Hand-over note: folding football table with a small billiard game

I visited a chain of family and toy stores. Their customers live in flats and want a foosball table that also gives a small game of billiards, and that one adult can put away after supper. They would take 20,000 a year.

**What they need**
- Football for two to four standing players, children from six upwards: eleven figures a side on eight rods, in the usual rows of 1, 2, 5 and 3.
- Both games use the 32 mm balls that the chain already sells; it adds the short cues itself.
- Children stand face to face, so nothing may push out towards the player opposite when a rod is worked.
- A goal must bring the ball back without anyone reaching into the field, and the score must show on the table.

**Limits**
- In play: at most 1,350 mm long over everything; top of the football walls 700 to 870 mm above the floor.
- Put away: stands by itself, at most 550 mm deep and 1,700 mm high. No tools, and no more than 150 N of lift.
- Mass: 30 kg at most, as two people carry it upstairs.

**Use and abuse**
- An adult leans on a long side with 500 N.
- A child hangs on a fully drawn handle with 100 N. Nothing may stay bent, and the table may not tip.
- Hard wrist shots: 2 N·m at the grip.
- A rod should slide with less than 10 N.
- Dry, heated rooms. EN 71 toy safety applies.

**Price**
It will sell at 249 euros, so it must leave our gate at about 90.

**Our side**
We saw, rout, drill, edge and paint boards, and assemble. Within a day's drive we have moulders for plastics and rubber, die casters, turners, cold headers, tube and wire shops, sheet-metal pressers, platers, upholsterers, and fastener and hardware dealers.

**Design reasoning**

**What the loads and limits ask**

Three demands shape the table. Nothing may move out at the opponent, so an ordinary through rod is doubtful. One adult must stand the table up in 550 mm of depth. And 100 N on a drawn handle bends the rod and tries to tip the table.

**Two games on one frame**

A billiard board could lie on top of the football walls. But the handles stand 170 mm out on both long sides even when pushed home, just where a cue player leans. So the football box is a tier that lifts off, handles and all, and the billiard table is the base under it. The tier's walls overlap the base by 23 mm with 1 mm of play a side. Braces and end cleats carry it, and two pins lock it. The price is a low billiard cloth, 656 mm above the floor.

**Standing up on two L-shaped legs**

The cabinet tips about one pair of legs, whose long feet then carry it alone. With that pivot at the end wall, 508 mm from the middle, the stored table would be 613 + 508 + 611 = 1,732 mm high: too much. With the pivot in the middle, the lower ball tray would end 2 mm above the floor. At 245 mm the height is 1,470 mm. The lift is about 265 N x 245 / 778 = 83 N.

The base's end wall stops against the L-legs at 89 degrees, and a pin in each leg holds it there. The straight legs swing 96 degrees until their heels meet the L-legs; a fifth pin holds them. In play each leg has an M8 pivot bolt and, 46 mm away, a hand knob that clamps it to the wall. The legs are 15 mm MDF, and their heads bear under the billiard bed.

**Rods that stay on their own side**

A through rod must still reach the far wall when drawn out, so it stands out there by its whole stroke when pushed: 250 mm on a two-man rod. Instead, a 12 mm tube slides over a 6 mm tempered steel rod fixed in the opposite wall. They still overlap by 330 mm at full pull. A plastic plug in the tube and a plastic tip on the rod guide them.

The two-man rod is the worst. Drawn out, the middle of its handle is 371 mm from the wall, so 100 N gives 37,100 N·mm. A 12 x 1.5 tube has a section modulus of 116 mm3: 320 MPa. S355 would bear that, but not the 486 MPa that a load at the grip's end gives at the screw holes. The tubes are therefore quenched and tempered 25CrMo4, which yields at about 700 MPa; it costs more and is harder to tap. A 1 mm wall would see about 630 MPa at the holes, and would hold only two threads of the figures' M3 screws, not three.

Each tube runs in an acetal wall bearing with 0.4 mm of play. Rubber bumpers stop it at both ends. Strokes are 249.5, 163.5 and 95.5 mm, against figure spacings of 270, 178 and 106 mm. The remaining gaps, 20.5 mm at most, are narrower than a ball.

**Figures and the pitch of the rods**

The sole passes 7 mm above the field. It swings on a radius of 58 mm, so neighbouring rods need more than 116 mm; they have 130. A foot reaches a ball's centre 55.5 mm from its rod, which leaves a strip of about 19 mm between rods that nobody reaches. Closing it needs a 111 mm pitch, and then the feet collide. The strip stays open: a ball that stops there must be lifted out by hand. The brief rules out reaching in only for bringing back a goal.

A solid figure would be 21 mm thick, and would sink and cool slowly. It is therefore two hollow ABS shells, welded ultrasonically. Two opposed M3 screws hold it to the tube.

**Serving, goals and score**

The ball enters through a 39 mm ring in the side wall. A goal strikes a hood outside the end wall and drops into a tray. A sprung slider on the hood keeps the score.

**Boards and the billiard base**

The price decides the boards: MDF bought with wood-grain foil needs no painting, while plywood costs more. The walls are 12 mm thick. At 18 mm they would add about 3 kg to a 27 kg table and use up the limit. The field and the bed lie in 5 mm grooves, which leave 7 mm of board.

The cushions' noses stand 19.5 mm above the cloth, 0.61 of a ball. Six pockets hang under 60 mm holes.

**Making 20,000 a year**

- Boards are sawn or routed, then drilled in jigs. Inside corners are round, and holes in edges have pilots.
- Tubes are cut from tempered stock, drilled, tapped and chromed. A rolled ring locks the plug.
- Inner rods are tempered wire, threaded only from the wall outwards, so that the plain shank takes the bending. A cold-headed steel anchor, pressed on a knurl, seats each in the board.
- Figures, hoods, trays, bushes, pockets and grips are injection-moulded, with even walls and draft. The grips are TPE, stretched on to the tube.
- Bumpers are moulded rubber, cored so that they cure and give.

Screws, nuts, washers, tee nuts, cross dowels, knobs, chains and balls are bought in standard sizes.

**Order of assembly**

1. Join the L-legs with their cross panels. Build the base round its bed, then hang it and the straight legs on the pivots.
2. Build each telescope on the bench, with figures, plug, bumpers and bearing.
3. Join the end walls, braces and field to one side wall. Lay in the telescopes, close with the second side wall and bolt the corners.
4. Fit the rod nuts and bearing collars, push on the handles, and screw on hoods and trays.
5. Set the tier on the base and fit the pins.

**Check against the brief**

- Line-up of 1, 2, 5 and 3: met, 22 figures on eight rods. Four handles a side suit one or two players each.
- 32 mm balls: met; the serving ring has 7 mm to spare.
- Nothing pushed out at the opponent: met. Only the fixed rod's washer and nuts stand there.
- Ball return and score: met by tray and slider.
- Length: met, 1,222 mm over the trays, of 1,350.
- Wall height: met, 784 mm, between 700 and 870.
- Stored: met, 464 mm deep of 550, and 1,470 mm high of 1,700. The cabinet stands wholly above the L-legs' feet.
- Lift: met, about 83 N of 150, without tools. After billiards the tier must be lifted back on: about 12 kg x 9.81 = 118 N. Whether one adult can grip it past the handles has to be tried.
- Mass: met, 27 kg of 30.
- 500 N on a side: to be tested. Only 7.75 mm of board stands above each bearing. Spanning the 16.5 mm hole alone, it would see 500 x 16.5 / 8 / 120 = 8.6 MPa. The 11.5 mm above the 43 mm serving hole would see 10.2.
- 100 N on a drawn handle, tipping: met. At the grip's end it gives 45 N·m about the feet, and the weight resists with 73.
- 100 N, no lasting bend: to be tested on the inner rod, whose stress and hold in the 12 mm board must be worked out first; the tube holds. With the figures hanging, the tube sees 320 MPa from a load at the middle of the handle, and 361 from one at the grip's end. With them lying flat, the nearest screw holes sit at the top and bottom of the tube, and the section there sees about 430 MPa, which a load at the grip's end raises to 430 x 419 / 371 = 486. S355 would stay bent; the tempered 25CrMo4 yields only at about 700.
- 2 N·m at the grip: to be tested. It asks 333 N of hold at the tube's surface.
- Sliding force: to be tested; I estimate 1 to 2 N.
- Dry, heated rooms: not shown. Walls, field and bed are all MDF and shrink alike; whether bolts and knobs stay tight needs a test in dry air.
- EN 71: to be tested. Dome nuts cover the rod ends.
- 90 euros: not costed. Foil-faced MDF and bought hardware serve it; the tempered alloy tubes work against it.

Other weak spots: lifting a drawn handle with 30 N lowers the far foot by an estimated 4 to 5 mm of its 7. The corner bolts bear on the board without washers, on 47 mm2 each, so they must be drawn only snug until washers are added. The cross panels are located by their screws alone, and need dowels as well.

design.py (build123d, millimetres) builds the pieces and their assembly, and ends with product, the parts list, where each made piece names the folder of its shop programs. Its other words: bodies: what moves as one, the first standing still; joins: how the copies of a body hold; joints: a tree, each at 0 in the pose drawn; after: joints that move first; holds_by: the pair that keeps a setting, or hand, or load; lifts_off: kept on by its weight, or free to be pulled out; loose: taken away before the rest moves; flexible: thin and springy; stops: copies that meet at the end of a range; cables: drawn only; order: each copy with the way it comes from, and how far; show: about six seconds of the product at work; set: formed after fitting; comes_out: pulls right out; in_place: wound, tied or threaded where it sits; carries: the load of its use; yearly: how many are made in a year; spec: the ratings, loads, sizes and flows of such a product; tolerances: datums, sizes and fits that matter, by piece. Part 1 of 2:

FILE: design.py
"""Folding football table: a lift-off football tier with eight telescopic rods, on a billiard base."""
from collections import namedtuple
from math import acos, asin, atan2, cos, degrees, hypot, radians, tan

from build123d import *


# Football tier; heights ending in _UP are above its lower edge
LENGTH, WIDTH, HEIGHT = 1066, 610, 784
BOARD, BAND = 12, 1  # wall boards and the lipping on their edges
TIER_H = 126
TIER_Z = HEIGHT - TIER_H
IN_L, IN_W = LENGTH - 2 * BOARD, WIDTH - 2 * BOARD
FIELD_UP, FIELD_T = 44, 6
GROOVE_DEPTH, GROOVE_PLAY, TONGUE = 5, 0.6, 4.5  # field and bed lie in grooves
GOAL_W, GOAL_TOP_UP, GOAL_R = 176, 104, 8
SERVE_UP, SERVE_HOLE, SERVE_BORE, SERVE_FLANGE, SERVE_T = 92, 43, 39, 48, 1.8
CORNER_UPS, CORNER_X, CORNER_HOLE, CORNER_DEPTH = (15, 109), IN_L / 2 + 5, 5.5, 28
DOWEL_Y, DOWEL_D, DOWEL_L = 276, 10, 10  # M5 cross dowel
BRACE_X, BRACE_W, BRACE_T = 228, 30, 15
BRACE_UP = FIELD_UP - FIELD_T - BRACE_T / 2
CLEAT_L = 400  # carries the tier's ends on the base
SCREW_D, SCREW_L, SCREW_HOLE, PILOT, PILOT_DEPTH = 4.2, 38, 4.5, 3, 30  # screws of panels, braces and trays
FINE_D, FINE_HOLE, FINE_PILOT, FINE_DEPTH = 3.5, 4, 2.5, 24  # screws of hoods, base corners and tee nuts
SMALL_PILOT, BLIND = 2.1, 9  # for 2.9 screws; depth of pilot holes in a wall's outer face
BALL_D = 32

# Goal hood, score slider and ball tray
SHELL, LIP_DRAFT = 2.5, 0.2
HOOD_UP, HOOD_W, HOOD_D, HOOD_TOP_D, HOOD_R = 59, 202, 45, 25, 10
HOOD_H = TIER_H - HOOD_UP + SHELL
EAR_SPAN, EAR_Y, EAR_DRAFT = 240, 110, 0.6
HOOD_EAR_H, HOOD_EAR_T, HOOD_SCREW_UP = 33, 3, 78
TRAY_UP, TRAY_H, TRAY_W, TRAY_SIDE, TRAY_D, TRAY_SCREW_UP = 9, 21, 204, 60, 78, 20
TRAY_WALL, TRAY_EAR_T = 3, 3.5
HOOD_SCREW_Z, TRAY_SCREW_Z = HOOD_SCREW_UP - HOOD_UP, TRAY_UP + TRAY_H - TRAY_SCREW_UP  # from their rims
HOOD_PILOTS, TRAY_PILOTS = [[(s * EAR_Y, up) for s in (-1, 1)] for up in (HOOD_SCREW_UP, TRAY_SCREW_UP)]
SCALE_PITCH, SCALE_TICKS, SCALE_SINK = 12, 11, 0.6
SLOT_X, SLOT_W, SLIDER_L = 7, 4.4, 12
SKIRT_H, SKIRT_T, SLIDER_PRESS = 3, 1.5, 0.25  # the slider's legs spring against a skirt under the slot
SCORE_TRAVEL = SCALE_PITCH * (SCALE_TICKS - 1)
SCORES = (4, 0)

# Rods
ROD_UP, ROD_PITCH = 109, 130
TUBE_D, TUBE_WALL, TUBE_L, TUBE_TAIL = 12, 1.5, 748, 22  # tail: from the last figure to the tube's end
TUBE_BORE = TUBE_D - 2 * TUBE_WALL
CRIMP_AT, CRIMP_W, CRIMP = 10, 4, 0.4  # a ring is rolled into the tube, to lock the guide plug
ROWS = {2: 270, 3: 178, 5: 106}  # holes in a tube: their pitch
INNER_D, INNER_L, INNER_OUT, INNER_THREAD = 6, 618, 13, 14  # M6 outside the wall only, so that the plain shank takes the bending
ANCHOR_D, ANCHOR_T, ANCHOR_HOLE, ANCHOR_PRESS = 22, 3, 10, 0.05  # a flanged steel sleeve, pressed on to that shank, seats it in the wall
KNURL_L = 10  # a straight knurl behind the thread, 6.2 across, bites into the sleeve and takes the nut's pull
TIP_L, TIP_END, TIP_PLAY = 12, 1.5, 0.3  # a cap on the inner rod's end guides it in the tube
CHAMFER = 0.5  # on the ends of rods and tubes
PRESS = 0.08  # interference of the bushes in the wall
NECK, BEAD, COLLAR_PLAY = 0.55, 0.38, 0.3  # a bush's collar snaps over a bead on its nose
SERVE_NOSE, BEARING_NOSE = 1.5, 4
PLUG_LIP, PLUG_L, PLUG_PLAY = 1.5, 18, 0.3
BEARING_HOLE, BEARING_FLANGE, BEARING_T, BEARING_H, BEARING_PLAY = 16.5, 27, 2.2, 4, 0.4
BUMPER_D, BUMPER_T, END_BUMPER_T = 26, 11, 12  # the end bumper's is from the wall
HANDLE_L, HANDLE_D, HANDLE_GUARD, HANDLE_NECK = 96, 26, 28, 17
HANDLE_BORE, HANDLE_SEAT = 11.4, 90  # the soft grip is stretched on to the tube, like a bicycle's
KEY_D, KEY_AT = 5, 10  # it is twisted until two pips in its bore click into a cross hole, so far from the tube's end
HANDLE_RINGS, HANDLE_SLOTS = (35, 50, 65, 80), (2, 5.8, 9.6)
HUB_L, HUB_D, HUB_BORE = 32, 17, 12.2  # of figures and keeper sleeves
FIX_M, FIX_L, FIX_HOLE, FIX_TAP_DRILL = 3, 5, 3.2, 2.5  # a screw from each side, tapped into the tube's wall
FIX_SEAT = TUBE_BORE / 2 + FIX_L - 0.2  # the screws take the whole wall, and stay 1.3 clear of the inner rod
Rod = namedtuple("Rod", "team men drawn bumper lean")
RODS = [Rod("Red", 1, 48, 232, 0), Rod("Red", 2, 60, 186, 0), Rod("Blue", 3, 91, 214, 10), Rod("Red", 5, 0, 242, 0),
        Rod("Blue", 5, 48, 242, 0), Rod("Red", 3, 0, 196, 0), Rod("Blue", 2, 41, 152, 0), Rod("Blue", 1, 85, 277, 0)]
ROD_XS = [ROD_PITCH * (i - (len(RODS) - 1) / 2) for i in range(len(RODS))]

# Figure: too thick to mould solid, it is two welded shells about the rod's axis; rows are (height, half width, half depth)
HEAD = [(42, 2.5, 3), (41, 4.7, 5.4), (38.5, 6.8, 7.7), (34, 7.8, 8.8), (29, 7.3, 8.2), (25, 6, 6.6), (21, 4.8, 5), (17, 4.8, 5)]
SHIRT = [(20, 4, 4), (18, 7.5, 6.2), (15, 11.3, 8.1), (10, 13.8, 9.7), (3, 14.5, 10.5), (-3, 14.1, 10.3), (-9.5, 12.8, 9.4)]
COLLAR = [(21.5, 5.3, 5.5), (18, 7.9, 6.7)]
HAIR = [(42.3, 2.6, 3.2), (41.3, 5.1, 5.9), (39, 7.1, 8.2), (36, 8.2, 9.3)]
SHORTS, THIGHS, SOCKS = [(-9, 8.4, 8.7), (-22, 7.4, 8)], [(-21, 6.6, 7.2), (-33, 5, 5.8)], [(-32, 5.7, 6.5), (-41, 4.7, 5.4)]  # of one leg
LEG_APART = 3.4
FOOT_TOP, FOOT_SOLE, FOOT_W, FOOT_T, FOOT_WALL = -40, -58, 21, 14, 3.2
ROOM = [(39.2, 2, 2.3), (37, 4.3, 5.2), (33, 5.1, 6.1), (27, 4, 4.7), (21, 2.2, 2.4), (17, 2.8, 2.8), (13.5, 9, 5.9), (9, 11.2, 7.2),
        (-6, 10.8, 7.2), (-10, 9, 5.4), (-22, 7.2, 3.8), (-45, 4.7, 1.8)]  # the hollow
POST_ZS, POST_D, SPIGOT_D = (32, -49), 5, 2.5  # posts in head and foot; their spigots locate the shells
SEAM = [(2.7, 40.5), (5.6, 37.5), (6.4, 33), (3.6, 21), (4, 17.8), (10, 14.3), (12.5, 9), (12, -6), (10.2, -10), (8.5, -22), (6.4, -42), (8.3, -42), (7.7, -56)]
SEAM_GROOVE, SEAM_DIRECTOR = (1.1, 0.9, 0.3), (0.8, 0.1, -0.6)  # (root, crest, height) of the front's groove and the back's energy director, on that line
WELD_GAP = -SEAM_DIRECTOR[2] - SEAM_GROOVE[2]  # the shells are drawn so far apart; the director melts, fills the groove and closes this

# Billiard base
BASE_L, BASE_W, BASE_H = IN_L - 2, IN_W - 2, 100
BASE_Z = TIER_Z + FIELD_UP - FIELD_T - BRACE_T - BASE_H
BED_L, BED_W = BASE_L - 2 * BOARD, BASE_W - 2 * BOARD
BASE_SCREW_X, BASE_SCREW_UP = (BASE_L - BOARD - BAND) / 2, 21
PEG_UPS, PEG_D, PEG_L, PEG_HOLE, PEG_IN_SIDE = (48, 88), 6, 30, 6.1, 8  # glued dowels above each corner's screw
BED_UP, BED_T, CLOTH_T = 65, 9, 1
RAIL_W, CUSHION_W, CUSHION_H = 48, 12, 11
RAIL_H = BASE_H - BED_UP - BED_T - CLOTH_T
CUSHION = [(RAIL_W + y, s * z) for s in (-1, 1) for y, z in ((0, CUSHION_H / 2), (3, CUSHION_H / 2), (CUSHION_W, 1))[::-s]]
Jaw = namedtuple("Jaw", "at angle")  # where the cut end of a rail and its cushion leaves the wall, and how it slants
CORNER_GAP, MIDDLE_GAP, MIDDLE_JAW = 43, 28, 8  # from the corner and from the table's middle
SIDE_JAWS = Jaw(MIDDLE_GAP, MIDDLE_JAW), Jaw(BED_L / 2 - CORNER_GAP, -45)
END_JAWS = Jaw(CORNER_GAP - BED_W / 2, 45), Jaw(BED_W / 2 - CORNER_GAP, -45)
POCKET_D, CORNER_POCKET_IN, MIDDLE_POCKET_IN = 60, 36, 33  # holes in the bed, behind the cushions' noses
CUP_D, CUP_H, CUP_WALL, CUP_IN, CUP_EAR = 76, 50, 2, 41, 48  # three balls lie side by side on its floor
POCKETS = [Pos(i * (BED_L / 2 - inset), s * (BED_W / 2 - inset))
           for i, inset in ((-1, CORNER_POCKET_IN), (0, MIDDLE_POCKET_IN), (1, CORNER_POCKET_IN)) for s in (-1, 1)]
CUP_PLANS = [Location((i * (BED_L / 2 - CUP_IN), s * (BED_W / 2 - CUP_IN)), degrees(atan2(-s, -i))) for i in (-1, 0, 1) for s in (-1, 1)]
POCKET_EARS = [Rot(0, 0, a) * Pos(CUP_EAR, 0) for a in (-45, 45)]

# Legs, each drawn about its pivot
LEG_T, LEG_W, LEG_BACK, LEG_LEAN = 15, 100, 28, 19  # back: from the pivot to the rear edge
PIVOT_X, PIVOT_UP, PIVOT_HOLE, KNOB_OFF = 245, 32, 8.5, 46
PIVOT_Z = BASE_Z + PIVOT_UP
LEG_TOP = BED_UP - PIVOT_UP  # the leg's head bears under the bed
L_FRONT_LEAN, L_BACK_LEAN, L_TOE, L_END, L_KNEE, L_END_H, L_FOOT_SLOPE = 15, 12, -215, 245, 90, 76, 11.5
L_PADS, L_RELIEF, L_RELIEF_RUN, L_INNER_R, L_END_R = (72, 50), 22, 56, 90, 45
PAD_T, PAD_W, PAD_BUSH, LEG_PLAY = 2, 26, 11, 0.4  # a plastic pad lies between each leg and the wall, and bushes the pivot
LEG_Y = BED_W / 2 - LEG_PLAY - PAD_T  # the legs' outer faces
PANEL_L, PANEL_W, PANEL_SCREWS = 2 * (LEG_Y - LEG_T), 90, 64
STRAIGHT_PANEL = Location((-140, -338), 90 - LEG_LEAN)
L_PANELS = [Location((-86, -270), 90 - L_FRONT_LEAN), Location((75, -551), 0)]
KNOB_D, KNOB_H, KNOB_STUD = 38, 20, 30
TEE_M, TEE_H, TEE_FLANGE, TEE_T, TEE_BARREL, TEE_DRILL = 8, 12, 30, 1.8, 10, 10.5  # M8 screw-on tee nut inside each leg
TEE_HOLE, TEE_SINK, TEE_SCREWS = 4, 6.6, PolarLocations(21 / 2, 3).locations
PIN_D, PIN_L, PIN_HOLE, PIN_EYE, PIN_EYE_D, PIN_LEAD = 8, 50, 8.5, 4.5, 3.5, 1.2
RING_D, RING_WIRE = 10, 1  # joins the chain to the pin
GRIP_HOLE, GRIP_T, GRIP_PRESS = 12, 5, 0.4  # a rubber ring, glued into the base wall, keeps each pin from shaking out
TIER_PIN_UP = 12
LOCK_PIN = (88, -11)  # from the L-leg's pivot
STOW_PIN, STOW_DEPTH = (80, -14), 11  # from the straight leg's pivot: on the far side, a pin enters the folded leg
Pin = namedtuple("Pin", "x z out anchor sag")  # out: from the base wall; anchor: its chain's screw, level with the pivots
NEAR_PINS = [Pin(0, TIER_Z + TIER_PIN_UP, 37, 25, 40), Pin(PIVOT_X + LOCK_PIN[0], PIVOT_Z + LOCK_PIN[1], 12, 391, 70)]
FAR_PINS = [*NEAR_PINS, Pin(STOW_PIN[0] - PIVOT_X, PIVOT_Z + STOW_PIN[1], 25, -110, 70)]
CHAIN_D, CHAIN_EYE_T = 3, 1

# The cabinet tips until its end wall meets the L-legs; the straight legs then hang until their heels do
END_X = BED_L / 2 - PIVOT_X
FOLD = L_BACK_LEAN + degrees(acos(LEG_BACK / hypot(END_X, PIVOT_UP)) - atan2(PIVOT_UP, END_X))
LOCK_HOLE = Vector(LOCK_PIN).rotate(Axis.Z, -FOLD)
HEEL = Vector(LEG_BACK / cos(radians(LEG_LEAN)) - PIVOT_Z * tan(radians(LEG_LEAN)), -PIVOT_Z)
HEEL_DROP = (Vector(-2 * PIVOT_X, 0).rotate(Axis.Z, -FOLD) - Vector(L_TOE, L_KNEE - PIVOT_Z)).rotate(Axis.Z, L_FRONT_LEAN).X
SWING = FOLD + degrees(atan2(-HEEL.X, -HEEL.Y) - asin(HEEL_DROP / HEEL.length)) - L_FRONT_LEAN
FOLDED, SWUNG = round(FOLD, 1), int(SWING)
STOW_HOLE = Vector(STOW_PIN).rotate(Axis.Z, -SWUNG)

UP = (Align.CENTER, Align.CENTER, Align.MIN)
DOWN = (Align.CENTER, Align.CENTER, Align.MAX)
ON_EDGE = (Align.CENTER, Align.MIN, Align.MIN)


def holes(points, d, top, depth):
    with Locations(Plane.XY.offset(top)), Locations(*points):
        Cylinder(d / 2, depth, align=DOWN, mode=Mode.SUBTRACT)


def end_holes(length, ys, z, d, depth):
    for s in (-1, 1):
        with Locations(*[Location((s * length / 2, y, z), (0, s * 90, 0)) for y in ys]):
            Cylinder(d / 2, depth, align=DOWN, mode=Mode.SUBTRACT)


def groove_outline(length, low, panel):
    """On a wall's inner face, for a panel that lies on the lower flank."""
    with BuildSketch(Plane.XY.offset(BOARD)) as slot, Locations((0, low + (panel + GROOVE_PLAY) / 2)):
        SlotCenterToCenter(length + 2 * TONGUE, panel + GROOVE_PLAY)
    return slot.sketch


def field_groove(length):
    return groove_outline(length, FIELD_UP - FIELD_T, FIELD_T)


def bed_groove(length):
    return groove_outline(length, BED_UP, BED_T + CLOTH_T)


def turned(*outline):
    """A solid of revolution about z from (radius, z) corners."""
    with BuildPart() as body:
        with BuildSketch(Plane.XZ):
            Polygon(*outline, align=None)
        revolve(axis=Axis.Z)
    return body.part


# ---- Football tier: boards lie on their outer face

def make_side_wall():
    with BuildPart() as wall:
        Box(LENGTH - 2 * BAND, TIER_H - BAND, BOARD, align=ON_EDGE)
        extrude(field_groove(IN_L), -GROOVE_DEPTH, mode=Mode.SUBTRACT)
        for team, d in (("Blue", BEARING_HOLE), ("Red", ANCHOR_HOLE)):
            holes([(x, ROD_UP) for x, rod in zip(ROD_XS, RODS) if rod.team == team], d, BOARD, BOARD)
        holes([(0, SERVE_UP)], SERVE_HOLE, BOARD, BOARD)
        holes([(s * CORNER_X, up) for s in (-1, 1) for up in CORNER_UPS], CORNER_HOLE, BOARD, BOARD)
        holes([(s * BRACE_X, BRACE_UP) for s in (-1, 1)], SCREW_HOLE, BOARD, BOARD)
        holes([(0, TIER_PIN_UP)], PIN_HOLE, BOARD, BOARD)
    return wall.part


def goal_mouth():
    with BuildSketch() as mouth, Locations((0, FIELD_UP - 1)):
        Rectangle(GOAL_W, GOAL_TOP_UP - FIELD_UP + 1, align=ON_EDGE[:2])
        fillet(mouth.vertices().group_by(Axis.Y)[-1], GOAL_R)
        fillet(mouth.vertices().group_by(Axis.Y)[0], 3.5)
    return mouth.sketch


def make_end_wall():
    with BuildPart() as wall:
        Box(IN_W, TIER_H - BAND, BOARD, align=ON_EDGE)
        extrude(field_groove(IN_W), -GROOVE_DEPTH, mode=Mode.SUBTRACT)
        extrude(goal_mouth(), BOARD, mode=Mode.SUBTRACT)
        holes([(s * DOWEL_Y, up) for s in (-1, 1) for up in CORNER_UPS], DOWEL_D + 0.2, BOARD, DOWEL_L)
        end_holes(IN_W, CORNER_UPS, BOARD - DOWEL_L / 2, CORNER_HOLE, CORNER_DEPTH)
        holes(HOOD_PILOTS, FINE_PILOT, BLIND, BLIND)
        holes(TRAY_PILOTS, PILOT, BOARD, BOARD)
    return wall.part


def strip(length, width, thickness):
    with BuildPart() as board:
        Box(length, width, thickness, align=UP)
    return board.part


def make_field():
    return strip(IN_L + 2 * TONGUE, IN_W + 2 * TONGUE, FIELD_T)


def make_brace():
    with BuildPart() as brace:
        Box(IN_W, BRACE_W, BRACE_T, align=UP)
        end_holes(IN_W, [0], BRACE_T / 2, PILOT, PILOT_DEPTH)
    return brace.part


def make_cleat():
    return strip(CLEAT_L, BRACE_W, BRACE_T)


def make_side_lipping():
    return strip(LENGTH, BOARD, BAND)


def make_end_lipping():
    return strip(IN_W, BOARD, BAND)


def make_corner_lipping():
    return strip(TIER_H - BAND, BOARD, BAND)


def make_base_lipping():
    return strip(BASE_H, BOARD, BAND)


def bush_shank(bore, hole, collar_t, nose):
    """(radius, z) corners from the bore at the flange, through the wall, over the bead and back to the flange."""
    r, seat, neck, catch = bore / 2, (hole + PRESS) / 2, hole / 2 - NECK, -BOARD - collar_t - COLLAR_PLAY
    return [(r, 0), (r + 0.17, catch - nose), (neck - 0.2, catch - nose), (neck - 0.1, catch - 1.3), (neck + BEAD - 0.02, catch - 0.5), (neck + BEAD, catch), (neck, catch),
            (neck, -BOARD), (seat, 1 - BOARD), (seat, 0)]


def collar(hole, flange, thickness):
    r = hole / 2 - NECK + 0.05
    with BuildPart() as ring:
        add(turned((r, 0), (flange / 2, 0), (flange / 2 - 0.1, thickness), (r, thickness)))
        fillet(ring.edges().filter_by(GeomType.CIRCLE).sort_by(SortBy.RADIUS)[-2], 1.2)
    return ring.part


def make_serving_ring():
    with BuildPart() as ring:
        add(turned(*bush_shank(SERVE_BORE, SERVE_HOLE, SERVE_T, SERVE_NOSE), (SERVE_FLANGE / 2, 0), (SERVE_FLANGE / 2 - 0.1, SERVE_T), (SERVE_BORE / 2 + 0.1, SERVE_T)))
        fillet(ring.edges().filter_by(GeomType.CIRCLE).group_by(Axis.Z)[-1], 1.2)
    return ring.part


def make_serving_collar():
    return collar(SERVE_HOLE, SERVE_FLANGE, SERVE_T)


# ---- Goal fittings: the wall is at x = 0, and the open rim at z = 0

def ears(body_w, height, thickness):
    with BuildPart() as pair:
        with BuildSketch(), Locations(*[(0, s * (EAR_SPAN + body_w - 4) / 4) for s in (-1, 1)]):
            Rectangle(2 * thickness, (EAR_SPAN - body_w) / 2 + 2)
        extrude(amount=height, taper=EAR_DRAFT)
        tops = pair.edges().group_by(Axis.Z)[-1].sort_by(Axis.Y)
        fillet([tops[0], tops[-1]], 5)
    return pair.part


def ear_holes(z, d, thickness):
    with BuildPart() as pins, Locations(*[Location((0, s * EAR_Y, z), (0, 90, 0)) for s in (-1, 1)]):
        Cylinder(d / 2, thickness, align=UP)
    return pins.part


def hood_body(inset):
    with BuildPart() as body:
        with BuildSketch():
            RectangleRounded(2 * (HOOD_D - inset), HOOD_W - 2 * inset, HOOD_R - inset)
        with BuildSketch(Plane.XY.offset(HOOD_H - inset)):
            RectangleRounded(2 * (HOOD_TOP_D - inset), HOOD_W - 3 - 2 * inset, HOOD_R - inset)
        loft()
        fillet(body.edges().group_by(Axis.Z)[-1], HOOD_R - 3 - inset)
    return body.part


def make_hood():
    with BuildPart() as hood:
        add([hood_body(0), ears(HOOD_W, HOOD_EAR_H, HOOD_EAR_T)])
        add(hood_body(SHELL), mode=Mode.SUBTRACT)
        split(bisect_by=Plane.YZ)
        with BuildSketch(Plane.XZ):  # lip that lies on the wall
            Polygon((0, HOOD_H - SHELL), (0, HOOD_H), (0.4 - BOARD, HOOD_H), (-BOARD, HOOD_H - SHELL + LIP_DRAFT), align=None)
        extrude(amount=HOOD_W / 2 - HOOD_R, both=True)
        with Locations((2, 0, HOOD_H)):
            Box(22, SCORE_TRAVEL + SLIDER_L + 6, SCALE_SINK, align=DOWN, mode=Mode.SUBTRACT)
        with Locations((-3, 0, HOOD_H)), GridLocations(0, SCALE_PITCH, 1, SCALE_TICKS):
            Box(8, 1, SCALE_SINK + 0.4, align=DOWN, mode=Mode.SUBTRACT)
        with BuildSketch(Plane.XY.offset(HOOD_H - SHELL / 2)), Locations((SLOT_X, 0)):
            Rectangle(SLOT_W + 2 * SKIRT_T, SCORE_TRAVEL + SLIDER_L + 2 * SKIRT_T)
        extrude(amount=-SKIRT_H - SHELL / 2, taper=1)
        for z, more in ((HOOD_H, 0.03), (HOOD_H - SHELL / 2, 0), (HOOD_H - SHELL - SKIRT_H, 0.09)):
            with BuildSketch(Plane.XY.offset(z)), Locations((SLOT_X, 0)):
                Rectangle(SLOT_W + more, SCORE_TRAVEL + SLIDER_L + more)
        loft(ruled=True, mode=Mode.SUBTRACT)
        add(ear_holes(HOOD_SCREW_Z, FINE_HOLE, HOOD_EAR_T), mode=Mode.SUBTRACT)
    return hood.part


def tray_body(inset):
    with BuildPart() as body:
        for z, less in ((0, inset), (TRAY_H - inset, inset + 0.7)):
            side, half = TRAY_SIDE - less, TRAY_W / 2 - less
            with BuildSketch(Plane.XY.offset(z)) as plan:
                with BuildLine():
                    Polyline((side, half), (-10, half), (-10, -half), (side, -half))
                    ThreePointArc((side, -half), (TRAY_D - less, 0), (side, half))
                make_face()
                fillet(plan.vertices().group_by(Axis.X)[-1], 5 - inset)
        loft()
        fillet(body.edges().group_by(Axis.Z)[-1].sort_by(Axis.X)[1:], 4 - inset)
    return body.part


def make_tray():
    with BuildPart() as tray:
        add([tray_body(0), ears(TRAY_W, TRAY_H - 1, TRAY_EAR_T)])
        add(tray_body(TRAY_WALL), mode=Mode.SUBTRACT)
        split(bisect_by=Plane.YZ)
        add(ear_holes(TRAY_SCREW_Z, SCREW_HOLE, TRAY_EAR_T), mode=Mode.SUBTRACT)
    return tray.part

def make_slider():
    """An arched pointer on two sprung legs, each with a friction pad and a barb."""
    stem, pad, under = SLOT_W / 2 - 0.2, SLOT_W / 2 + SLIDER_PRESS, SCALE_SINK - SHELL - SKIRT_H - 0.2
    arch = [(0, 4.5), (2, 4.2), (5.5, 1.2), (5.5, 0), (4.3, 0), (4.3, 0.8), (2.7, 2.2), (stem, 2.2)]
    half = [*arch, (stem, under + 2), (pad, under + 1), (pad, under), (pad + 0.4, under), (pad + 0.4, under - 0.4),
            (stem - 0.1, under - 2.2), (stem - 1, under - 2.2), (stem - 1, 3.2), (0, 3.2)]
    with BuildPart() as slider:
        with BuildSketch(Plane.XZ):
            Polygon(*half, *[(-x, z) for x, z in half[-2:0:-1]], align=None)
        extrude(amount=SLIDER_L / 2, both=True, taper=0.6)
    return slider.part


# ---- Rods: round pieces run along z, toward the handle

def through_holes(d, *heights):
    with Locations(*[Location((0, 0, z), (0, 90, 0)) for z in heights]):
        Cylinder(d / 2, 40, mode=Mode.SUBTRACT)


def screw_boss(z, way, seat):
    with BuildPart() as boss:
        with BuildSketch(Plane((0, 0, z), z_dir=(way, 0, 0))):
            Circle(3.5)
        extrude(amount=seat, taper=2)
    return boss.part


def tube_holes(count):
    return [TUBE_TAIL + i * ROWS[count] for i in range(count)]


def crimped(r, depth):
    """(radius, z) corners of the rolled ring."""
    return [(r, CRIMP_AT - CRIMP_W / 2), (r - depth, CRIMP_AT - CRIMP_W / 4), (r - depth, CRIMP_AT + CRIMP_W / 4), (r, CRIMP_AT + CRIMP_W / 2)]


def tube(count, crimp=CRIMP):
    r, bore = TUBE_D / 2, TUBE_BORE / 2
    with BuildPart() as part:
        add(turned((bore, 0), (r - CHAMFER, 0), (r, CHAMFER), *crimped(r, crimp), (r, TUBE_L - CHAMFER), (r - CHAMFER, TUBE_L), (bore, TUBE_L), *crimped(bore, crimp)[::-1]))
        through_holes(FIX_M, *tube_holes(count))
        through_holes(KEY_D, TUBE_L - KEY_AT)
    return part.part


def make_two_hole_tube():
    return tube(2)


def make_three_hole_tube():
    return tube(3)


def make_five_hole_tube():
    return tube(5)


def make_inner_rod():
    with BuildPart() as rod:  # M6 from z = 0
        Cylinder(INNER_D / 2, INNER_L, align=UP)
        chamfer(rod.edges().filter_by(GeomType.CIRCLE), CHAMFER)
    return rod.part


def anchor_outline():
    """The flange lies on the wall at z = 0; the barrel ends short of the outer face, so that the nut clamps the board."""
    barrel, flange = ANCHOR_HOLE / 2 - 0.05, ANCHOR_D / 2
    return [(barrel - 0.5, 1 - BOARD), (barrel, 2 - BOARD), (barrel, 0), (flange, 0), (flange, ANCHOR_T - 0.5), (flange - 0.5, ANCHOR_T)]


def make_anchor():
    bore = (INNER_D - ANCHOR_PRESS) / 2
    return turned((bore, 1 - BOARD), *anchor_outline(), (bore, ANCHOR_T))


def make_rod_tip():
    """Crowned, so that it finds the tube's mouth; its floor, at z = 0, lies on the rod's end."""
    r, seat = (TUBE_BORE - TIP_PLAY) / 2, (INNER_D - 0.1) / 2
    return turned((0, 0), (seat, 0), (seat, -2.5), (seat + 0.1, -TIP_L), (r - 0.1, -TIP_L), (r, -TIP_L / 2), (r - 0.1, 0), (r - 0.8, TIP_END), (0, TIP_END))


def plug_bore():
    r = (INNER_D + PLUG_PLAY) / 2
    return turned((0, -PLUG_LIP), (r, -PLUG_LIP), (r + 0.18, PLUG_L), (0, PLUG_L))


def make_guide_plug():
    r, lip = TUBE_BORE / 2, TUBE_D / 2 - 0.1
    with BuildPart() as plug:
        add(turned((0, -PLUG_LIP), (lip, -PLUG_LIP), (lip, 0), (r, 0), *crimped(r, CRIMP), (r, PLUG_L - 2), (r - 0.3, PLUG_L), (0, PLUG_L)))
        add(plug_bore(), mode=Mode.SUBTRACT)
    return plug.part


def make_bearing():
    """Its flange lies on the wall's inner face, where it takes the bumper's blows."""
    bore, hub = TUBE_D + BEARING_PLAY, BEARING_HOLE / 2
    with BuildPart() as bearing:
        add(turned(*bush_shank(bore, BEARING_HOLE, BEARING_T, BEARING_NOSE), (BEARING_FLANGE / 2, 0), (BEARING_FLANGE / 2 - 0.1, BEARING_T),
                   (hub + 0.3, BEARING_T), (hub, BEARING_H), (bore / 2 + 0.1, BEARING_H)))
        fillet(bearing.edges().filter_by(GeomType.CIRCLE).sort_by(SortBy.RADIUS)[-2], 1.5)
    return bearing.part


def make_bearing_collar():
    return collar(BEARING_HOLE, BEARING_FLANGE, BEARING_T)


def make_bumper():
    r = (TUBE_D + BEARING_PLAY) / 2
    with BuildPart() as bumper:
        Cylinder(BUMPER_D / 2, BUMPER_T - 1.5, align=UP)
        fillet(bumper.edges().filter_by(GeomType.CIRCLE), 1)
        Cylinder(r + 2, BUMPER_T, align=UP)
        holes([(0, 0)], 2 * r, BUMPER_T, BUMPER_T)
        holes(PolarLocations(BUMPER_D / 2 - 3, 8).locations, 2.2, BUMPER_T, 6)
    return bumper.part


def make_end_bumper():
    thick = END_BUMPER_T - ANCHOR_T
    with BuildPart() as bumper:
        Cylinder(BUMPER_D / 2, thick, align=UP)
        fillet(bumper.edges().filter_by(GeomType.CIRCLE), 1.5)
        holes([(0, 0)], INNER_D - 0.4, thick, thick)
        holes(PolarLocations(BUMPER_D / 4 + 1, 6).locations, 3.5, thick / 2, thick / 2)  # cored from behind, to cure and to give
    return bumper.part


def screw_hole():
    """Along +x, drafted, with the seat for the head."""
    r, head = FIX_HOLE / 2, FIX_M + 0.1
    return Rot(0, 90, 0) * turned((0, 0), (r - 0.1, 0), (r + 0.1, FIX_SEAT), (head, FIX_SEAT), (head + 0.1, FIX_SEAT + 2), (0, FIX_SEAT + 2))


def sleeve_bore():
    r = HUB_BORE / 2
    return turned((0, -HUB_L / 2), (r + 0.15, -HUB_L / 2), (r, 0), (r + 0.15, HUB_L / 2), (0, HUB_L / 2))


def make_sleeve():
    with BuildPart() as sleeve:
        Cylinder(HUB_D / 2, HUB_L)
        add([screw_boss(0, way, FIX_SEAT) for way in (1, -1)])
        add([sleeve_bore(), screw_hole(), Rot(0, 0, 180) * screw_hole()], mode=Mode.SUBTRACT)
    return sleeve.part


def handle_core():
    r, pip = HANDLE_BORE / 2, KEY_D / 2 - 0.1
    with BuildPart() as core:
        add(turned((0, 0), (r + 0.6, 0), (r, 2), (r, HANDLE_SEAT), (0, HANDLE_SEAT)))
        with Locations(*[Location((s * (r - 0.9), 0, HANDLE_SEAT - KEY_AT), (0, s * 90, 0)) for s in (-1, 1)]):
            Cone(pip - 0.4, pip, 1, align=UP, mode=Mode.SUBTRACT)
    return core.part


def make_handle():
    r, guard, neck = HANDLE_D / 2, HANDLE_GUARD / 2, HANDLE_NECK / 2
    with BuildPart() as slots:  # core the grip from both sides, and leave ribs
        with BuildSketch(Plane.XY.offset(10)):
            with Locations(*[Location((0, s * y), turn) for y in HANDLE_SLOTS for s in (-1, 1) for turn in (0, 180)]):
                Polygon((1.5, -0.55), (r + 1, -0.85), (r + 1, 0.85), (1.5, 0.55), align=None)
        extrude(amount=HANDLE_L)
        add(turned((0, 0), (neck + 0.2, 0), (neck + 0.2, HANDLE_SEAT), (neck - 2, HANDLE_L), (neck - 2, HANDLE_L + 20), (0, HANDLE_L + 20)), mode=Mode.SUBTRACT)
    with BuildPart() as handle:
        with BuildSketch(Plane.XZ) as outline:
            corners = {(guard, 0.2): 1.1, (guard, 3): 1.1, (r, 23): 5, (r, HANDLE_L - 0.3): 9.5}
            Polygon((0, 0), (guard, 0.2), (guard, 3), (neck, 3.5), (neck, 19), (r, 23), (r, HANDLE_L - 0.3), (0, HANDLE_L), align=None)
            for corner, radius in corners.items():
                fillet(outline.vertices().sort_by_distance(corner)[0], radius)
            with Locations(*[(r, z) for z in HANDLE_RINGS]):
                Polygon((0.2, -0.8), (0.2, 0.8), (-1.3, 0.4), (-1.3, -0.4), align=None, mode=Mode.SUBTRACT)
        revolve(axis=Axis.Z)
        add([slots.part, handle_core()], mode=Mode.SUBTRACT)
    return handle.part


def ovals(rows, ruled=False):
    with BuildPart() as body:
        for z, width, depth in rows:
            with BuildSketch(Plane.XY.offset(z)):
                Ellipse(depth, width, rotation=180)
        loft(ruled=ruled)
    return body.part


def foot(inset):
    with BuildPart() as block:
        with BuildSketch(Plane.YZ), Locations((0, (FOOT_TOP + FOOT_SOLE) / 2)):
            Trapezoid(FOOT_W - 2 * inset, FOOT_TOP - FOOT_SOLE - 2 * inset, 86, rotation=180)
        extrude(amount=FOOT_T, taper=2)
        split(bisect_by=Plane((FOOT_T / 2 - inset, 0, FOOT_TOP), z_dir=(-1, 0, 0.12)))  # kicking face
    return block.part


def figure_bore():
    return Plane.XZ * Rot(0, 0, 180) * Cylinder(HUB_BORE / 2, 2 * HUB_L, mode=Mode.PRIVATE)


def posts():
    return Locations(*[Location((0, 0, z), (0, 90, 0)) for z in POST_ZS])


def figure_shell(*features):
    """The half toward +x, with the seat for the tube along y."""
    end, r = HUB_L / 2, HUB_D / 2
    with BuildPart() as room:
        add([ovals(ROOM, ruled=True), foot(FOOT_WALL)])
        with Locations(Plane.YZ):
            Cone(3.2, 3.5, FIX_SEAT, align=UP, mode=Mode.SUBTRACT)
        with posts():
            Cone(POST_D / 2 - 0.2, POST_D / 2 + 0.2, 20, mode=Mode.SUBTRACT)
    with BuildPart() as shell:
        for rows in (SHORTS, THIGHS, SOCKS):
            with Locations((0, -LEG_APART), (0, LEG_APART)):
                add(ovals(rows))
        add([ovals(SHIRT), ovals(COLLAR), ovals(HEAD), ovals(HAIR), *features])
        with Locations(Plane.XZ * Rot(0, 0, 180)):
            add(turned((0, -end), (r - 1, 0.3 - end), (r, 1.3 - end), (r, end - 1.3), (r - 1, end - 0.3), (0, end)))
        split(bisect_by=Plane.YZ)
        add(foot(0))
        for space in (room.part, figure_bore(), screw_hole()):
            add(space, mode=Mode.SUBTRACT)
    return shell.part


def beside(corners, gap):
    """The corners of a polygon that lies so far outside this one."""
    points = [Vector(corner) for corner in corners]
    normals = [(b - a).normalized().rotate(Axis.Z, -90) for a, b in zip(points, points[1:] + points[:1])]
    return [p + (m + n) * (gap / (1 + m.dot(n))) for p, m, n in zip(points, normals[-1:] + normals, normals)]


def seam(root, crest, high):
    line = SEAM[::-1] + [(-y, z) for y, z in SEAM]
    with BuildPart() as band:
        for way, mode in ((1, Mode.ADD), (-1, Mode.SUBTRACT)):
            for x, width in ((0, root), (high, crest)):
                with BuildSketch(Plane.YZ.offset(x)):
                    Polygon(*beside(line, way * width / 2), align=None)
            loft(ruled=True, mode=mode)
        add(figure_bore(), mode=Mode.SUBTRACT)
    return band.part


def make_figure_front():
    with BuildPart() as face:
        with BuildSketch(Plane.YZ.offset(5)):  # nose
            Polygon((-2.2, 28), (2.2, 28), (1, 35), (-1, 35), align=None)
        with BuildSketch(Plane.YZ.offset(9.8)):
            Polygon((-0.6, 29), (0.6, 29), (0.4, 30.2), (-0.4, 30.2), align=None)
        loft()
        for x, width, height, z in ((1, 5.8, 6, 27.5), (7.8, 2.4, 1.8, 25)):  # jaw and chin
            with BuildSketch(Plane.YZ.offset(x)), Locations((0, z)):
                Ellipse(width, height)
        loft()
    with BuildPart() as front:
        add(figure_shell(face.part))
        add(seam(*SEAM_GROOVE), mode=Mode.SUBTRACT)
        with posts():
            Cylinder(SPIGOT_D / 2 + 0.05, 2.4, align=UP, mode=Mode.SUBTRACT)
    return front.part


def make_figure_back():
    with BuildPart() as back:
        add([figure_shell(), seam(*SEAM_DIRECTOR)])
        with posts():
            Cylinder(SPIGOT_D / 2, 2, align=DOWN)
    return back.part


# ---- Billiard base

def base_side(pins):
    with BuildPart() as wall:
        Box(BASE_L - 2 * BAND, BASE_H, BOARD, align=ON_EDGE)
        extrude(bed_groove(BED_L), -GROOVE_DEPTH, mode=Mode.SUBTRACT)
        holes([(s * PIVOT_X - off, PIVOT_UP) for s in (-1, 1) for off in (0, KNOB_OFF)], PIVOT_HOLE, BOARD, BOARD)
        for d, depth in ((PIN_HOLE, BOARD), (GRIP_HOLE, GRIP_T + 0.5)):
            holes([(pin.x, pin.z - BASE_Z) for pin in pins], d, BOARD, depth)
        holes([(s * BASE_SCREW_X, BASE_SCREW_UP) for s in (-1, 1)], FINE_HOLE, BOARD, BOARD)
        holes([(s * BASE_SCREW_X, up) for s in (-1, 1) for up in PEG_UPS], PEG_HOLE, BOARD, PEG_IN_SIDE + 0.5)
        holes([(pin.anchor, PIVOT_UP) for pin in pins], SMALL_PILOT, BLIND, BLIND)
    return wall.part


def make_far_base_side():
    return base_side(FAR_PINS)


def make_near_base_side():
    return mirror(base_side(NEAR_PINS), Plane.YZ)


def make_base_end():
    with BuildPart() as wall:
        Box(BED_W, BASE_H, BOARD, align=ON_EDGE)
        extrude(bed_groove(BED_W), -GROOVE_DEPTH, mode=Mode.SUBTRACT)
        for ups, d in (([BASE_SCREW_UP], FINE_PILOT), (PEG_UPS, PEG_HOLE)):
            end_holes(BED_W, ups, BASE_L / 2 - BASE_SCREW_X, d, FINE_DEPTH)
    return wall.part


def bed_sheet(thickness):
    with BuildPart() as sheet:
        Box(BED_L + 2 * TONGUE, BED_W + 2 * TONGUE, thickness, align=UP)
        holes(POCKETS, POCKET_D, thickness, thickness)
    return sheet.part


def make_bed():
    with BuildPart() as bed:
        add(bed_sheet(BED_T))
        holes([pocket * ear for pocket in CUP_PLANS for ear in POCKET_EARS], SMALL_PILOT, BED_T, BED_T)
    return bed.part


def make_cloth():
    return bed_sheet(CLOTH_T)


RAIL = [(0, -RAIL_H / 2), (RAIL_W, -RAIL_H / 2), (RAIL_W, RAIL_H / 2), (0, RAIL_H / 2)]


def jawed(section, jaws):
    """A length that runs along x, with the wall at y = 0; it is the same either way up."""
    with BuildPart() as length:
        with BuildSketch(Plane.YZ):
            Polygon(*section, align=None)
        extrude(amount=BED_L / 2, both=True)
        for jaw, way in zip(jaws, (1, -1)):
            split(bisect_by=Plane((jaw.at, 0, 0), z_dir=Vector(way, 0).rotate(Axis.Z, -jaw.angle)))
    return length.part


def make_rail():
    return jawed(RAIL, SIDE_JAWS)


def make_end_rail():
    return jawed(RAIL, END_JAWS)


def make_cushion():
    return jawed(CUSHION, SIDE_JAWS)


def make_end_cushion():
    return jawed(CUSHION, END_JAWS)


def cup(inset):
    r = CUP_D / 2 + CUP_WALL - inset
    with BuildPart() as body:
        Cone(r, r - 1.5, CUP_H - inset, align=UP)
        fillet(body.edges().sort_by(Axis.Z)[-1], 12 - inset)
    return body.part


def make_pocket():
    """Its rim, at z = 0, lies against the bed's underside."""
    with BuildPart() as pocket:
        add(cup(0))
        with BuildSketch(), Locations(*[ear * Pos(-4, 0) for ear in POCKET_EARS]):
            SlotCenterToCenter(8, 11)
        extrude(amount=SHELL)
        add(cup(CUP_WALL), mode=Mode.SUBTRACT)
        holes(POCKET_EARS, 3.2, SHELL, SHELL)
    return pocket.part


# ---- Legs

def leg(outline, panels):
    with BuildPart() as part:
        extrude(outline, LEG_T, dir=(0, 0, 1))
        holes([(0, 0)], PAD_BUSH, LEG_T, LEG_T)
        holes([(-KNOB_OFF, 0)], TEE_DRILL, LEG_T, LEG_T)
        holes([Pos(-KNOB_OFF, 0) * screw for screw in TEE_SCREWS], FINE_PILOT, LEG_T, LEG_T)
        holes([panel * Pos(s * PANEL_SCREWS / 2, 0) for panel in panels for s in (-1, 1)], SCREW_HOLE, LEG_T, LEG_T)
    return part.part


def edge_at(offset, lean, y):
    """The point at height y on an edge that passes the pivot at this offset."""
    return offset / cos(radians(lean)) + y * tan(radians(lean)), y


def make_straight_leg():
    front, back = LEG_BACK - LEG_W, LEG_BACK
    with BuildSketch() as outline:
        Polygon(*[edge_at(offset, LEG_LEAN, y) for offset, y in ((front, -PIVOT_Z), (back, -PIVOT_Z), (back, LEG_TOP), (front, LEG_TOP))], align=None)
        fillet(outline.vertices().sort_by(Axis.X)[-1], LEG_TOP + 2)
    with BuildPart() as part:
        add(leg(outline.sketch, [STRAIGHT_PANEL]))
        holes([STOW_HOLE], PIN_HOLE + 0.5, STOW_DEPTH, STOW_DEPTH)
    return part.part


def make_l_leg():
    floor, slope, lean = -PIVOT_Z, tan(radians(L_FOOT_SLOPE)), tan(radians(L_BACK_LEAN))
    end = (L_END, floor + L_END_H)
    inner = edge_at(LEG_BACK, L_BACK_LEAN, (end[1] + slope * (L_END - edge_at(LEG_BACK, L_BACK_LEAN, 0)[0])) / (1 + slope * lean))
    head = edge_at(LEG_BACK, L_BACK_LEAN, LEG_TOP)
    crown = (L_TOE + L_PADS[0] + L_RELIEF_RUN / 2, floor + L_RELIEF + 2)
    with BuildSketch() as outline:
        Polygon((L_TOE, floor), (L_TOE + L_PADS[0], floor), crown, (L_END - L_PADS[1], floor), (L_END, floor), end, inner, head,
                (L_TOE + (LEG_TOP - floor - L_KNEE) * tan(radians(L_FRONT_LEAN)), LEG_TOP), (L_TOE, floor + L_KNEE), align=None)
        for corner, radius in ((crown, L_RELIEF_RUN), (end, L_END_R), (inner, L_INNER_R), (head, LEG_TOP + 2)):
            fillet(outline.vertices().sort_by_distance(corner)[0], radius)
    with BuildPart() as part:
        add(leg(outline.sketch, L_PANELS))
        holes([LOCK_HOLE], PIN_HOLE + 0.5, LEG_T, LEG_T)
    return part.part


def make_cross_panel():
    with BuildPart() as panel:
        Box(PANEL_L, PANEL_W, LEG_T, align=UP)
        end_holes(PANEL_L, (-PANEL_SCREWS / 2, PANEL_SCREWS / 2), LEG_T / 2, PILOT, PILOT_DEPTH)
    return panel.part

def make_pivot_pad():
    """It lies on the leg at z = 0, with a bush in the pivot's hole and a spigot in the tee nut's; its bevelled rim rides on to the wall."""
    bush, spigot, bore = PAD_BUSH / 2 - 0.1, TEE_DRILL / 2 - 0.1, PIVOT_HOLE / 2 - 0.1
    with BuildPart() as pad:
        with BuildSketch(), Locations((-KNOB_OFF / 2, 0)):
            SlotCenterToCenter(KNOB_OFF, PAD_W)
        extrude(amount=PAD_T)
        chamfer(pad.edges().group_by(Axis.Z)[-1], 1.2)
        add(turned((0, 0), (bush, 0), (bush - 0.13, 3 - LEG_T), (0, 3 - LEG_T)))
        add(turned((0, PAD_T), (bore, PAD_T), (bore + 0.13, 3 - LEG_T), (0, 3 - LEG_T)), mode=Mode.SUBTRACT)
        with Locations((-KNOB_OFF, 0)):
            Cylinder(spigot, 3, align=DOWN)
        holes([(-KNOB_OFF, 0)], PIVOT_HOLE, PAD_T, PAD_T + 3)
    return pad.part


def make_pin():
    with BuildPart() as pin:
        Cylinder(PIN_D / 2, PIN_L, align=DOWN)
        chamfer(pin.edges().filter_by(GeomType.CIRCLE), PIN_LEAD)
        with Locations(Location((0, 0, -PIN_EYE), (0, 90, 0))):
            Cylinder(PIN_EYE_D / 2, PIN_D, mode=Mode.SUBTRACT)
    return pin.part


def make_pin_grip():
    mouth, seat = PIN_HOLE / 2, GRIP_HOLE / 2 - 0.05
    return turned((mouth, 0), (seat, 0), (seat, GRIP_T), (mouth, GRIP_T), ((PIN_D - GRIP_PRESS) / 2, GRIP_T / 2))


# ---- Bought parts

def pan_screw(d, length, head, high, point=0.0):
    with BuildPart() as screw:
        Cylinder(head / 2, high, align=UP)
        fillet(screw.edges().sort_by(Axis.Z)[-1], 0.55 * high)
        with Locations((0, 0, high)), PolarLocations(0, 2, angular_range=180):
            Box(0.5 * head, 0.12 * head, 0.5 * high, align=DOWN, mode=Mode.SUBTRACT)
        Cylinder(d / 2, length - point, align=DOWN)
        if point:
            with Locations((0, 0, -length)):
                Cone(0.1 * d, d / 2, point, align=UP)
    return screw.part


def tapping_screw(d, length):
    return pan_screw(d, length, 1.9 * d, 0.83 * d, 0.8 * d)


def countersunk_screw(d, length):
    return turned((0, 0), (d, 0), (d / 2, -d / 2), (d / 2, 1.2 * d - length), (0.15, -length), (0, -length))


def make_pivot_bolt():
    with BuildPart() as bolt:
        add(turned((0, -45), (4, -45), (4, 0), (7, 0), (7, 0.7), (6.3, 1.8), (2.9, 4.4), (0, 4.4)))
        with BuildSketch(Plane.XY.offset(4.4)):
            RegularPolygon(2.5, 6, major_radius=False)
        extrude(amount=-3, mode=Mode.SUBTRACT)
    return bolt.part


def washer(bore, outside):
    return turned((bore / 2, 0), (outside / 2, 0), (outside / 2, 1.6), (bore / 2, 1.6))


def make_wood_dowel():
    with BuildPart() as dowel:
        Cylinder(PEG_D / 2, PEG_L)
        chamfer(dowel.edges().filter_by(GeomType.CIRCLE), 1)
    return dowel.part


def make_pin_ring():
    with BuildPart() as ring:
        Torus((RING_D - RING_WIRE) / 2, RING_WIRE / 2)
    return ring.part


def nut(d, flats, high, depth, *extra):
    with BuildPart() as part:
        with BuildSketch():
            RegularPolygon(flats / 2, 6, major_radius=False)
        extrude(amount=high)
        add(extra)
        Cylinder(d / 2, depth, align=UP, mode=Mode.SUBTRACT)
    return part.part


def make_cross_dowel():
    with BuildPart() as barrel:
        Cylinder(DOWEL_D / 2, DOWEL_L, align=DOWN)
        chamfer(barrel.edges().filter_by(GeomType.CIRCLE), 0.5)
        with Locations(Location((0, 0, -DOWEL_L / 2), (0, 90, 0))):
            Cylinder(2.5, 2 * DOWEL_D, mode=Mode.SUBTRACT)
        Box(2 * DOWEL_D, 1.5, 3, mode=Mode.SUBTRACT)
    return barrel.part


def make_tee_nut():
    with BuildPart() as tee:
        Cylinder(TEE_FLANGE / 2, TEE_T, align=UP)
        with Locations((0, 0, TEE_T)):
            Cylinder(TEE_BARREL / 2, TEE_H, align=DOWN)
            with Locations(*TEE_SCREWS):
                CounterSinkHole(TEE_HOLE / 2, TEE_SINK / 2, depth=TEE_T, counter_sink_angle=90)
        Cylinder(TEE_M / 2, 3 * TEE_H, mode=Mode.SUBTRACT)
    return tee.part


def make_star_knob():
    with BuildPart() as knob:
        with BuildSketch(Plane.XY.offset(KNOB_H / 2)) as star:
            Circle(KNOB_D / 2)
            with PolarLocations(0.62 * KNOB_D, 5, 54):
                Circle(0.27 * KNOB_D, mode=Mode.SUBTRACT)
            fillet(star.vertices(), 2.5)
        extrude(amount=KNOB_H / 2)
        fillet(knob.edges().group_by(Axis.Z)[-1], 1.5)
        Cylinder(9, KNOB_H / 2, align=UP)
        Cylinder(4, KNOB_STUD, align=DOWN)
    return knob.part


def make_ball():
    with BuildPart() as ball:
        Sphere(BALL_D / 2)
    return ball.part


# ---- Places

def facing(origin, z, x=(1, 0, 0)):
    return Plane(origin, x, z).location


def both(*places):
    """These places, and the same half a turn round the table."""
    return [turn * place for turn in (Rot(0, 0, 0), Rot(0, 0, 180)) for place in places]


def sides(points, y, way=1):
    """At each (x, z), on the near and then the far side, pointing outward (or inward)."""
    return [facing((x, s * y, z), (0, s * way, 0)) for s in (-1, 1) for x, z in points]


def holes_in(rod):
    return 3 if rod.men == 1 else rod.men  # the keeper's sleeves take the outer holes of a row of three


def stroke(rod):
    row = TUBE_TAIL + (holes_in(rod) - 1) * ROWS[holes_in(rod)] + HUB_L / 2
    return IN_W - END_BUMPER_T - PLUG_LIP - row - BUMPER_T - BEARING_H


def on_axis(i, s):
    """On rod i, s from the middle of the table toward its handle; x points the way its team plays."""
    rod = RODS[i]
    return Pos(ROD_XS[i], 0, TIER_Z + ROD_UP) * Rot(0, 0, 180 * (rod.team == "Blue")) * Rot(90, 0, rod.lean) * Pos(0, 0, s)


def on_tube(i, s=0):
    """s from the tube's end; x points to the near end of the table."""
    return on_axis(i, END_BUMPER_T + PLUG_LIP + RODS[i].drawn - IN_W / 2 + s) * Rot(0, 0, 180 * (RODS[i].team == "Red"))


EACH = range(len(RODS))
HANDLES = [on_tube(i, TUBE_L - HANDLE_SEAT) for i in EACH]
Seat = namedtuple("Seat", "rod kind place")
SEATS = [Seat(i, "Sleeve" if rod.men == 1 and k != 1 else rod.team, on_tube(i, TUBE_TAIL + k * ROWS[holes_in(rod)]))
         for i, rod in enumerate(RODS) for k in range(holes_in(rod))]


def figures(team, turn):
    upright = Rot(0, 0, 180 * (team == "Red")) * Rot(-90, 0, turn) * Pos(WELD_GAP / 2, 0)
    return [seat.place * upright for seat in SEATS if seat.kind == team]


def screw_points(pivot_x, panels):
    return [(pivot_x + p.X, PIVOT_Z + p.Y) for panel in panels for s in (-1, 1) for p in [(panel * Pos(s * PANEL_SCREWS / 2, 0)).position]]


def ear_screws(pilots, from_rim, thickness):
    face = LENGTH / 2 + thickness - from_rim * tan(radians(EAR_DRAFT)) + 0.03
    return both(*[facing((-face, y, TIER_Z + up), (-1, 0, 0), (0, 1, 0)) for y, up in pilots])


PIVOTS = [(s * PIVOT_X, PIVOT_Z) for s in (-1, 1)]
KNOBS = [(x - KNOB_OFF, z) for x, z in PIVOTS]
TEE_NUTS = sides(KNOBS, LEG_Y - LEG_T, -1)
CHAINED = [(pin, s) for pin in FAR_PINS for s in (-1, 1) if s > 0 or pin in NEAR_PINS]  # each pin, and its side
PINS = [facing((pin.x, s * (BASE_W / 2 + pin.out), pin.z), (0, s, 0)) for pin, s in CHAINED]
RING_DROP = 3.4
RINGS = [Pos(0, 0, -RING_DROP) * place * Pos(0, 0, -PIN_EYE) for place in PINS]
BED_Z = BASE_Z + BED_UP
HOOD_AT = Pos(-LENGTH / 2, 0, TIER_Z + HOOD_UP) * Rot(0, 0, 180)
SLIDERS = [hood * Pos(SLOT_X, score * SCALE_PITCH - SCORE_TRAVEL / 2, HOOD_H - SCALE_SINK) for hood, score in zip(both(HOOD_AT), SCORES)]
SIDE_RAILS = both(*[Location((0, -BED_W / 2, BASE_Z + BASE_H), (0, turn, 0)) for turn in (0, 180)])
END_RAILS = both(Location((BED_L / 2, 0, BASE_Z + BASE_H), 90))
CUPS = [Pos(0, 0, BED_Z) * plan * Rot(180, 0, 0) for plan in CUP_PLANS]
BALLS = [(18, 0, TIER_Z + FIELD_UP + BALL_D / 2), (-LENGTH / 2 - 55, 30, TIER_Z + TRAY_UP + TRAY_WALL + BALL_D / 2)]

if __name__ == "__main__":
    def copies(piece, places):
        return [place * piece for place in places]

    def upright(x, y):
        return facing((x, y, PIVOT_Z), (0, -1, 0))

    def flush(places, height):
        return [Pos(0, 0, -height / 2) * place for place in places]

    front, back, slider = make_figure_front(), make_figure_back(), make_slider()
    near_wall = facing((0, -WIDTH / 2, TIER_Z), (0, 1, 0), (-1, 0, 0))
    near_end = facing((-LENGTH / 2, 0, TIER_Z), (1, 0, 0), (0, 1, 0))
    leg_ys = (LEG_T - LEG_Y, LEG_Y)
    panels = [upright(x, 0) * panel * facing((0, -LEG_T / 2, 0), (0, 1, 0), (0, 0, 1))
              for x, panel in [(-PIVOT_X, STRAIGHT_PANEL), *[(PIVOT_X, panel) for panel in L_PANELS]]]
    anchors = [on_axis(i, -WIDTH / 2) * Rot(180, 0, 0) for i in EACH]
    assembly = Compound(children=[
        *copies(make_l_leg(), [upright(PIVOT_X, y) for y in leg_ys]),  # L leg
        *copies(make_straight_leg(), [upright(-PIVOT_X, y) for y in leg_ys]),  # Straight leg
        *copies(make_cross_panel(), panels),  # Cross panel
        *copies(tapping_screw(SCREW_D, SCREW_L), sides(screw_points(-PIVOT_X, [STRAIGHT_PANEL]) + screw_points(PIVOT_X, L_PANELS), LEG_Y)),  # Panel screw
        *copies(make_tee_nut(), TEE_NUTS),  # Tee nut
        *copies(countersunk_screw(FINE_D, 14), [tee * screw * Pos(0, 0, TEE_T + FINE_D - TEE_SINK / 2) for tee in TEE_NUTS for screw in TEE_SCREWS]),  # Tee nut screw
        *copies(make_pivot_pad(), sides(PIVOTS, LEG_Y)),  # Pivot pad
        *copies(make_star_knob(), sides(KNOBS, BASE_W / 2)),  # Star knob
        *copies(make_pivot_bolt(), sides(PIVOTS, BASE_W / 2 + 1.6)),  # Pivot bolt
        *copies(washer(8.4, 16), sides(PIVOTS, BASE_W / 2) + sides(PIVOTS, LEG_Y - LEG_T, -1)),  # Pivot washer
        *copies(nut(8, 13, 6.8, 9.2, turned((0, 0), (6.1, 0), (6.1, 6.8), (5.2, 9.2), (0, 9.2))), sides(PIVOTS, LEG_Y - LEG_T - 1.6, -1)),  # Pivot nut
        facing((0, -BASE_W / 2, BASE_Z), (0, 1, 0), (-1, 0, 0)) * make_near_base_side(),  # Near base side-1
        facing((0, BASE_W / 2, BASE_Z), (0, -1, 0)) * make_far_base_side(),  # Far base side-1
        *copies(make_base_end(), both(facing((-BASE_L / 2, 0, BASE_Z), (1, 0, 0), (0, 1, 0)))),  # Base end
        *copies(make_base_lipping(), both(*[facing((s * (BASE_L / 2 - BAND), (BOARD - BASE_W) / 2, BASE_Z + BASE_H / 2), (s, 0, 0), (0, 0, 1)) for s in (-1, 1)])),  # Base lipping
        *copies(tapping_screw(FINE_D, 32), sides([(s * BASE_SCREW_X, BASE_Z + BASE_SCREW_UP) for s in (-1, 1)], BASE_W / 2)),  # Base screw
        *copies(make_wood_dowel(), sides([(s * BASE_SCREW_X, BASE_Z + up) for s in (-1, 1) for up in PEG_UPS], BED_W / 2 + PEG_IN_SIDE - PEG_L / 2)),  # Wood dowel
        Pos(0, 0, BED_Z) * make_bed(),  # Bed-1
        Pos(0, 0, BED_Z + BED_T) * make_cloth(),  # Cloth-1
        *copies(make_rail(), flush(SIDE_RAILS, RAIL_H)),  # Rail
        *copies(make_end_rail(), flush(END_RAILS, RAIL_H)),  # End rail
        *copies(make_cushion(), flush(SIDE_RAILS, CUSHION_H)),  # Cushion
        *copies(make_end_cushion(), flush(END_RAILS, CUSHION_H)),  # End cushion
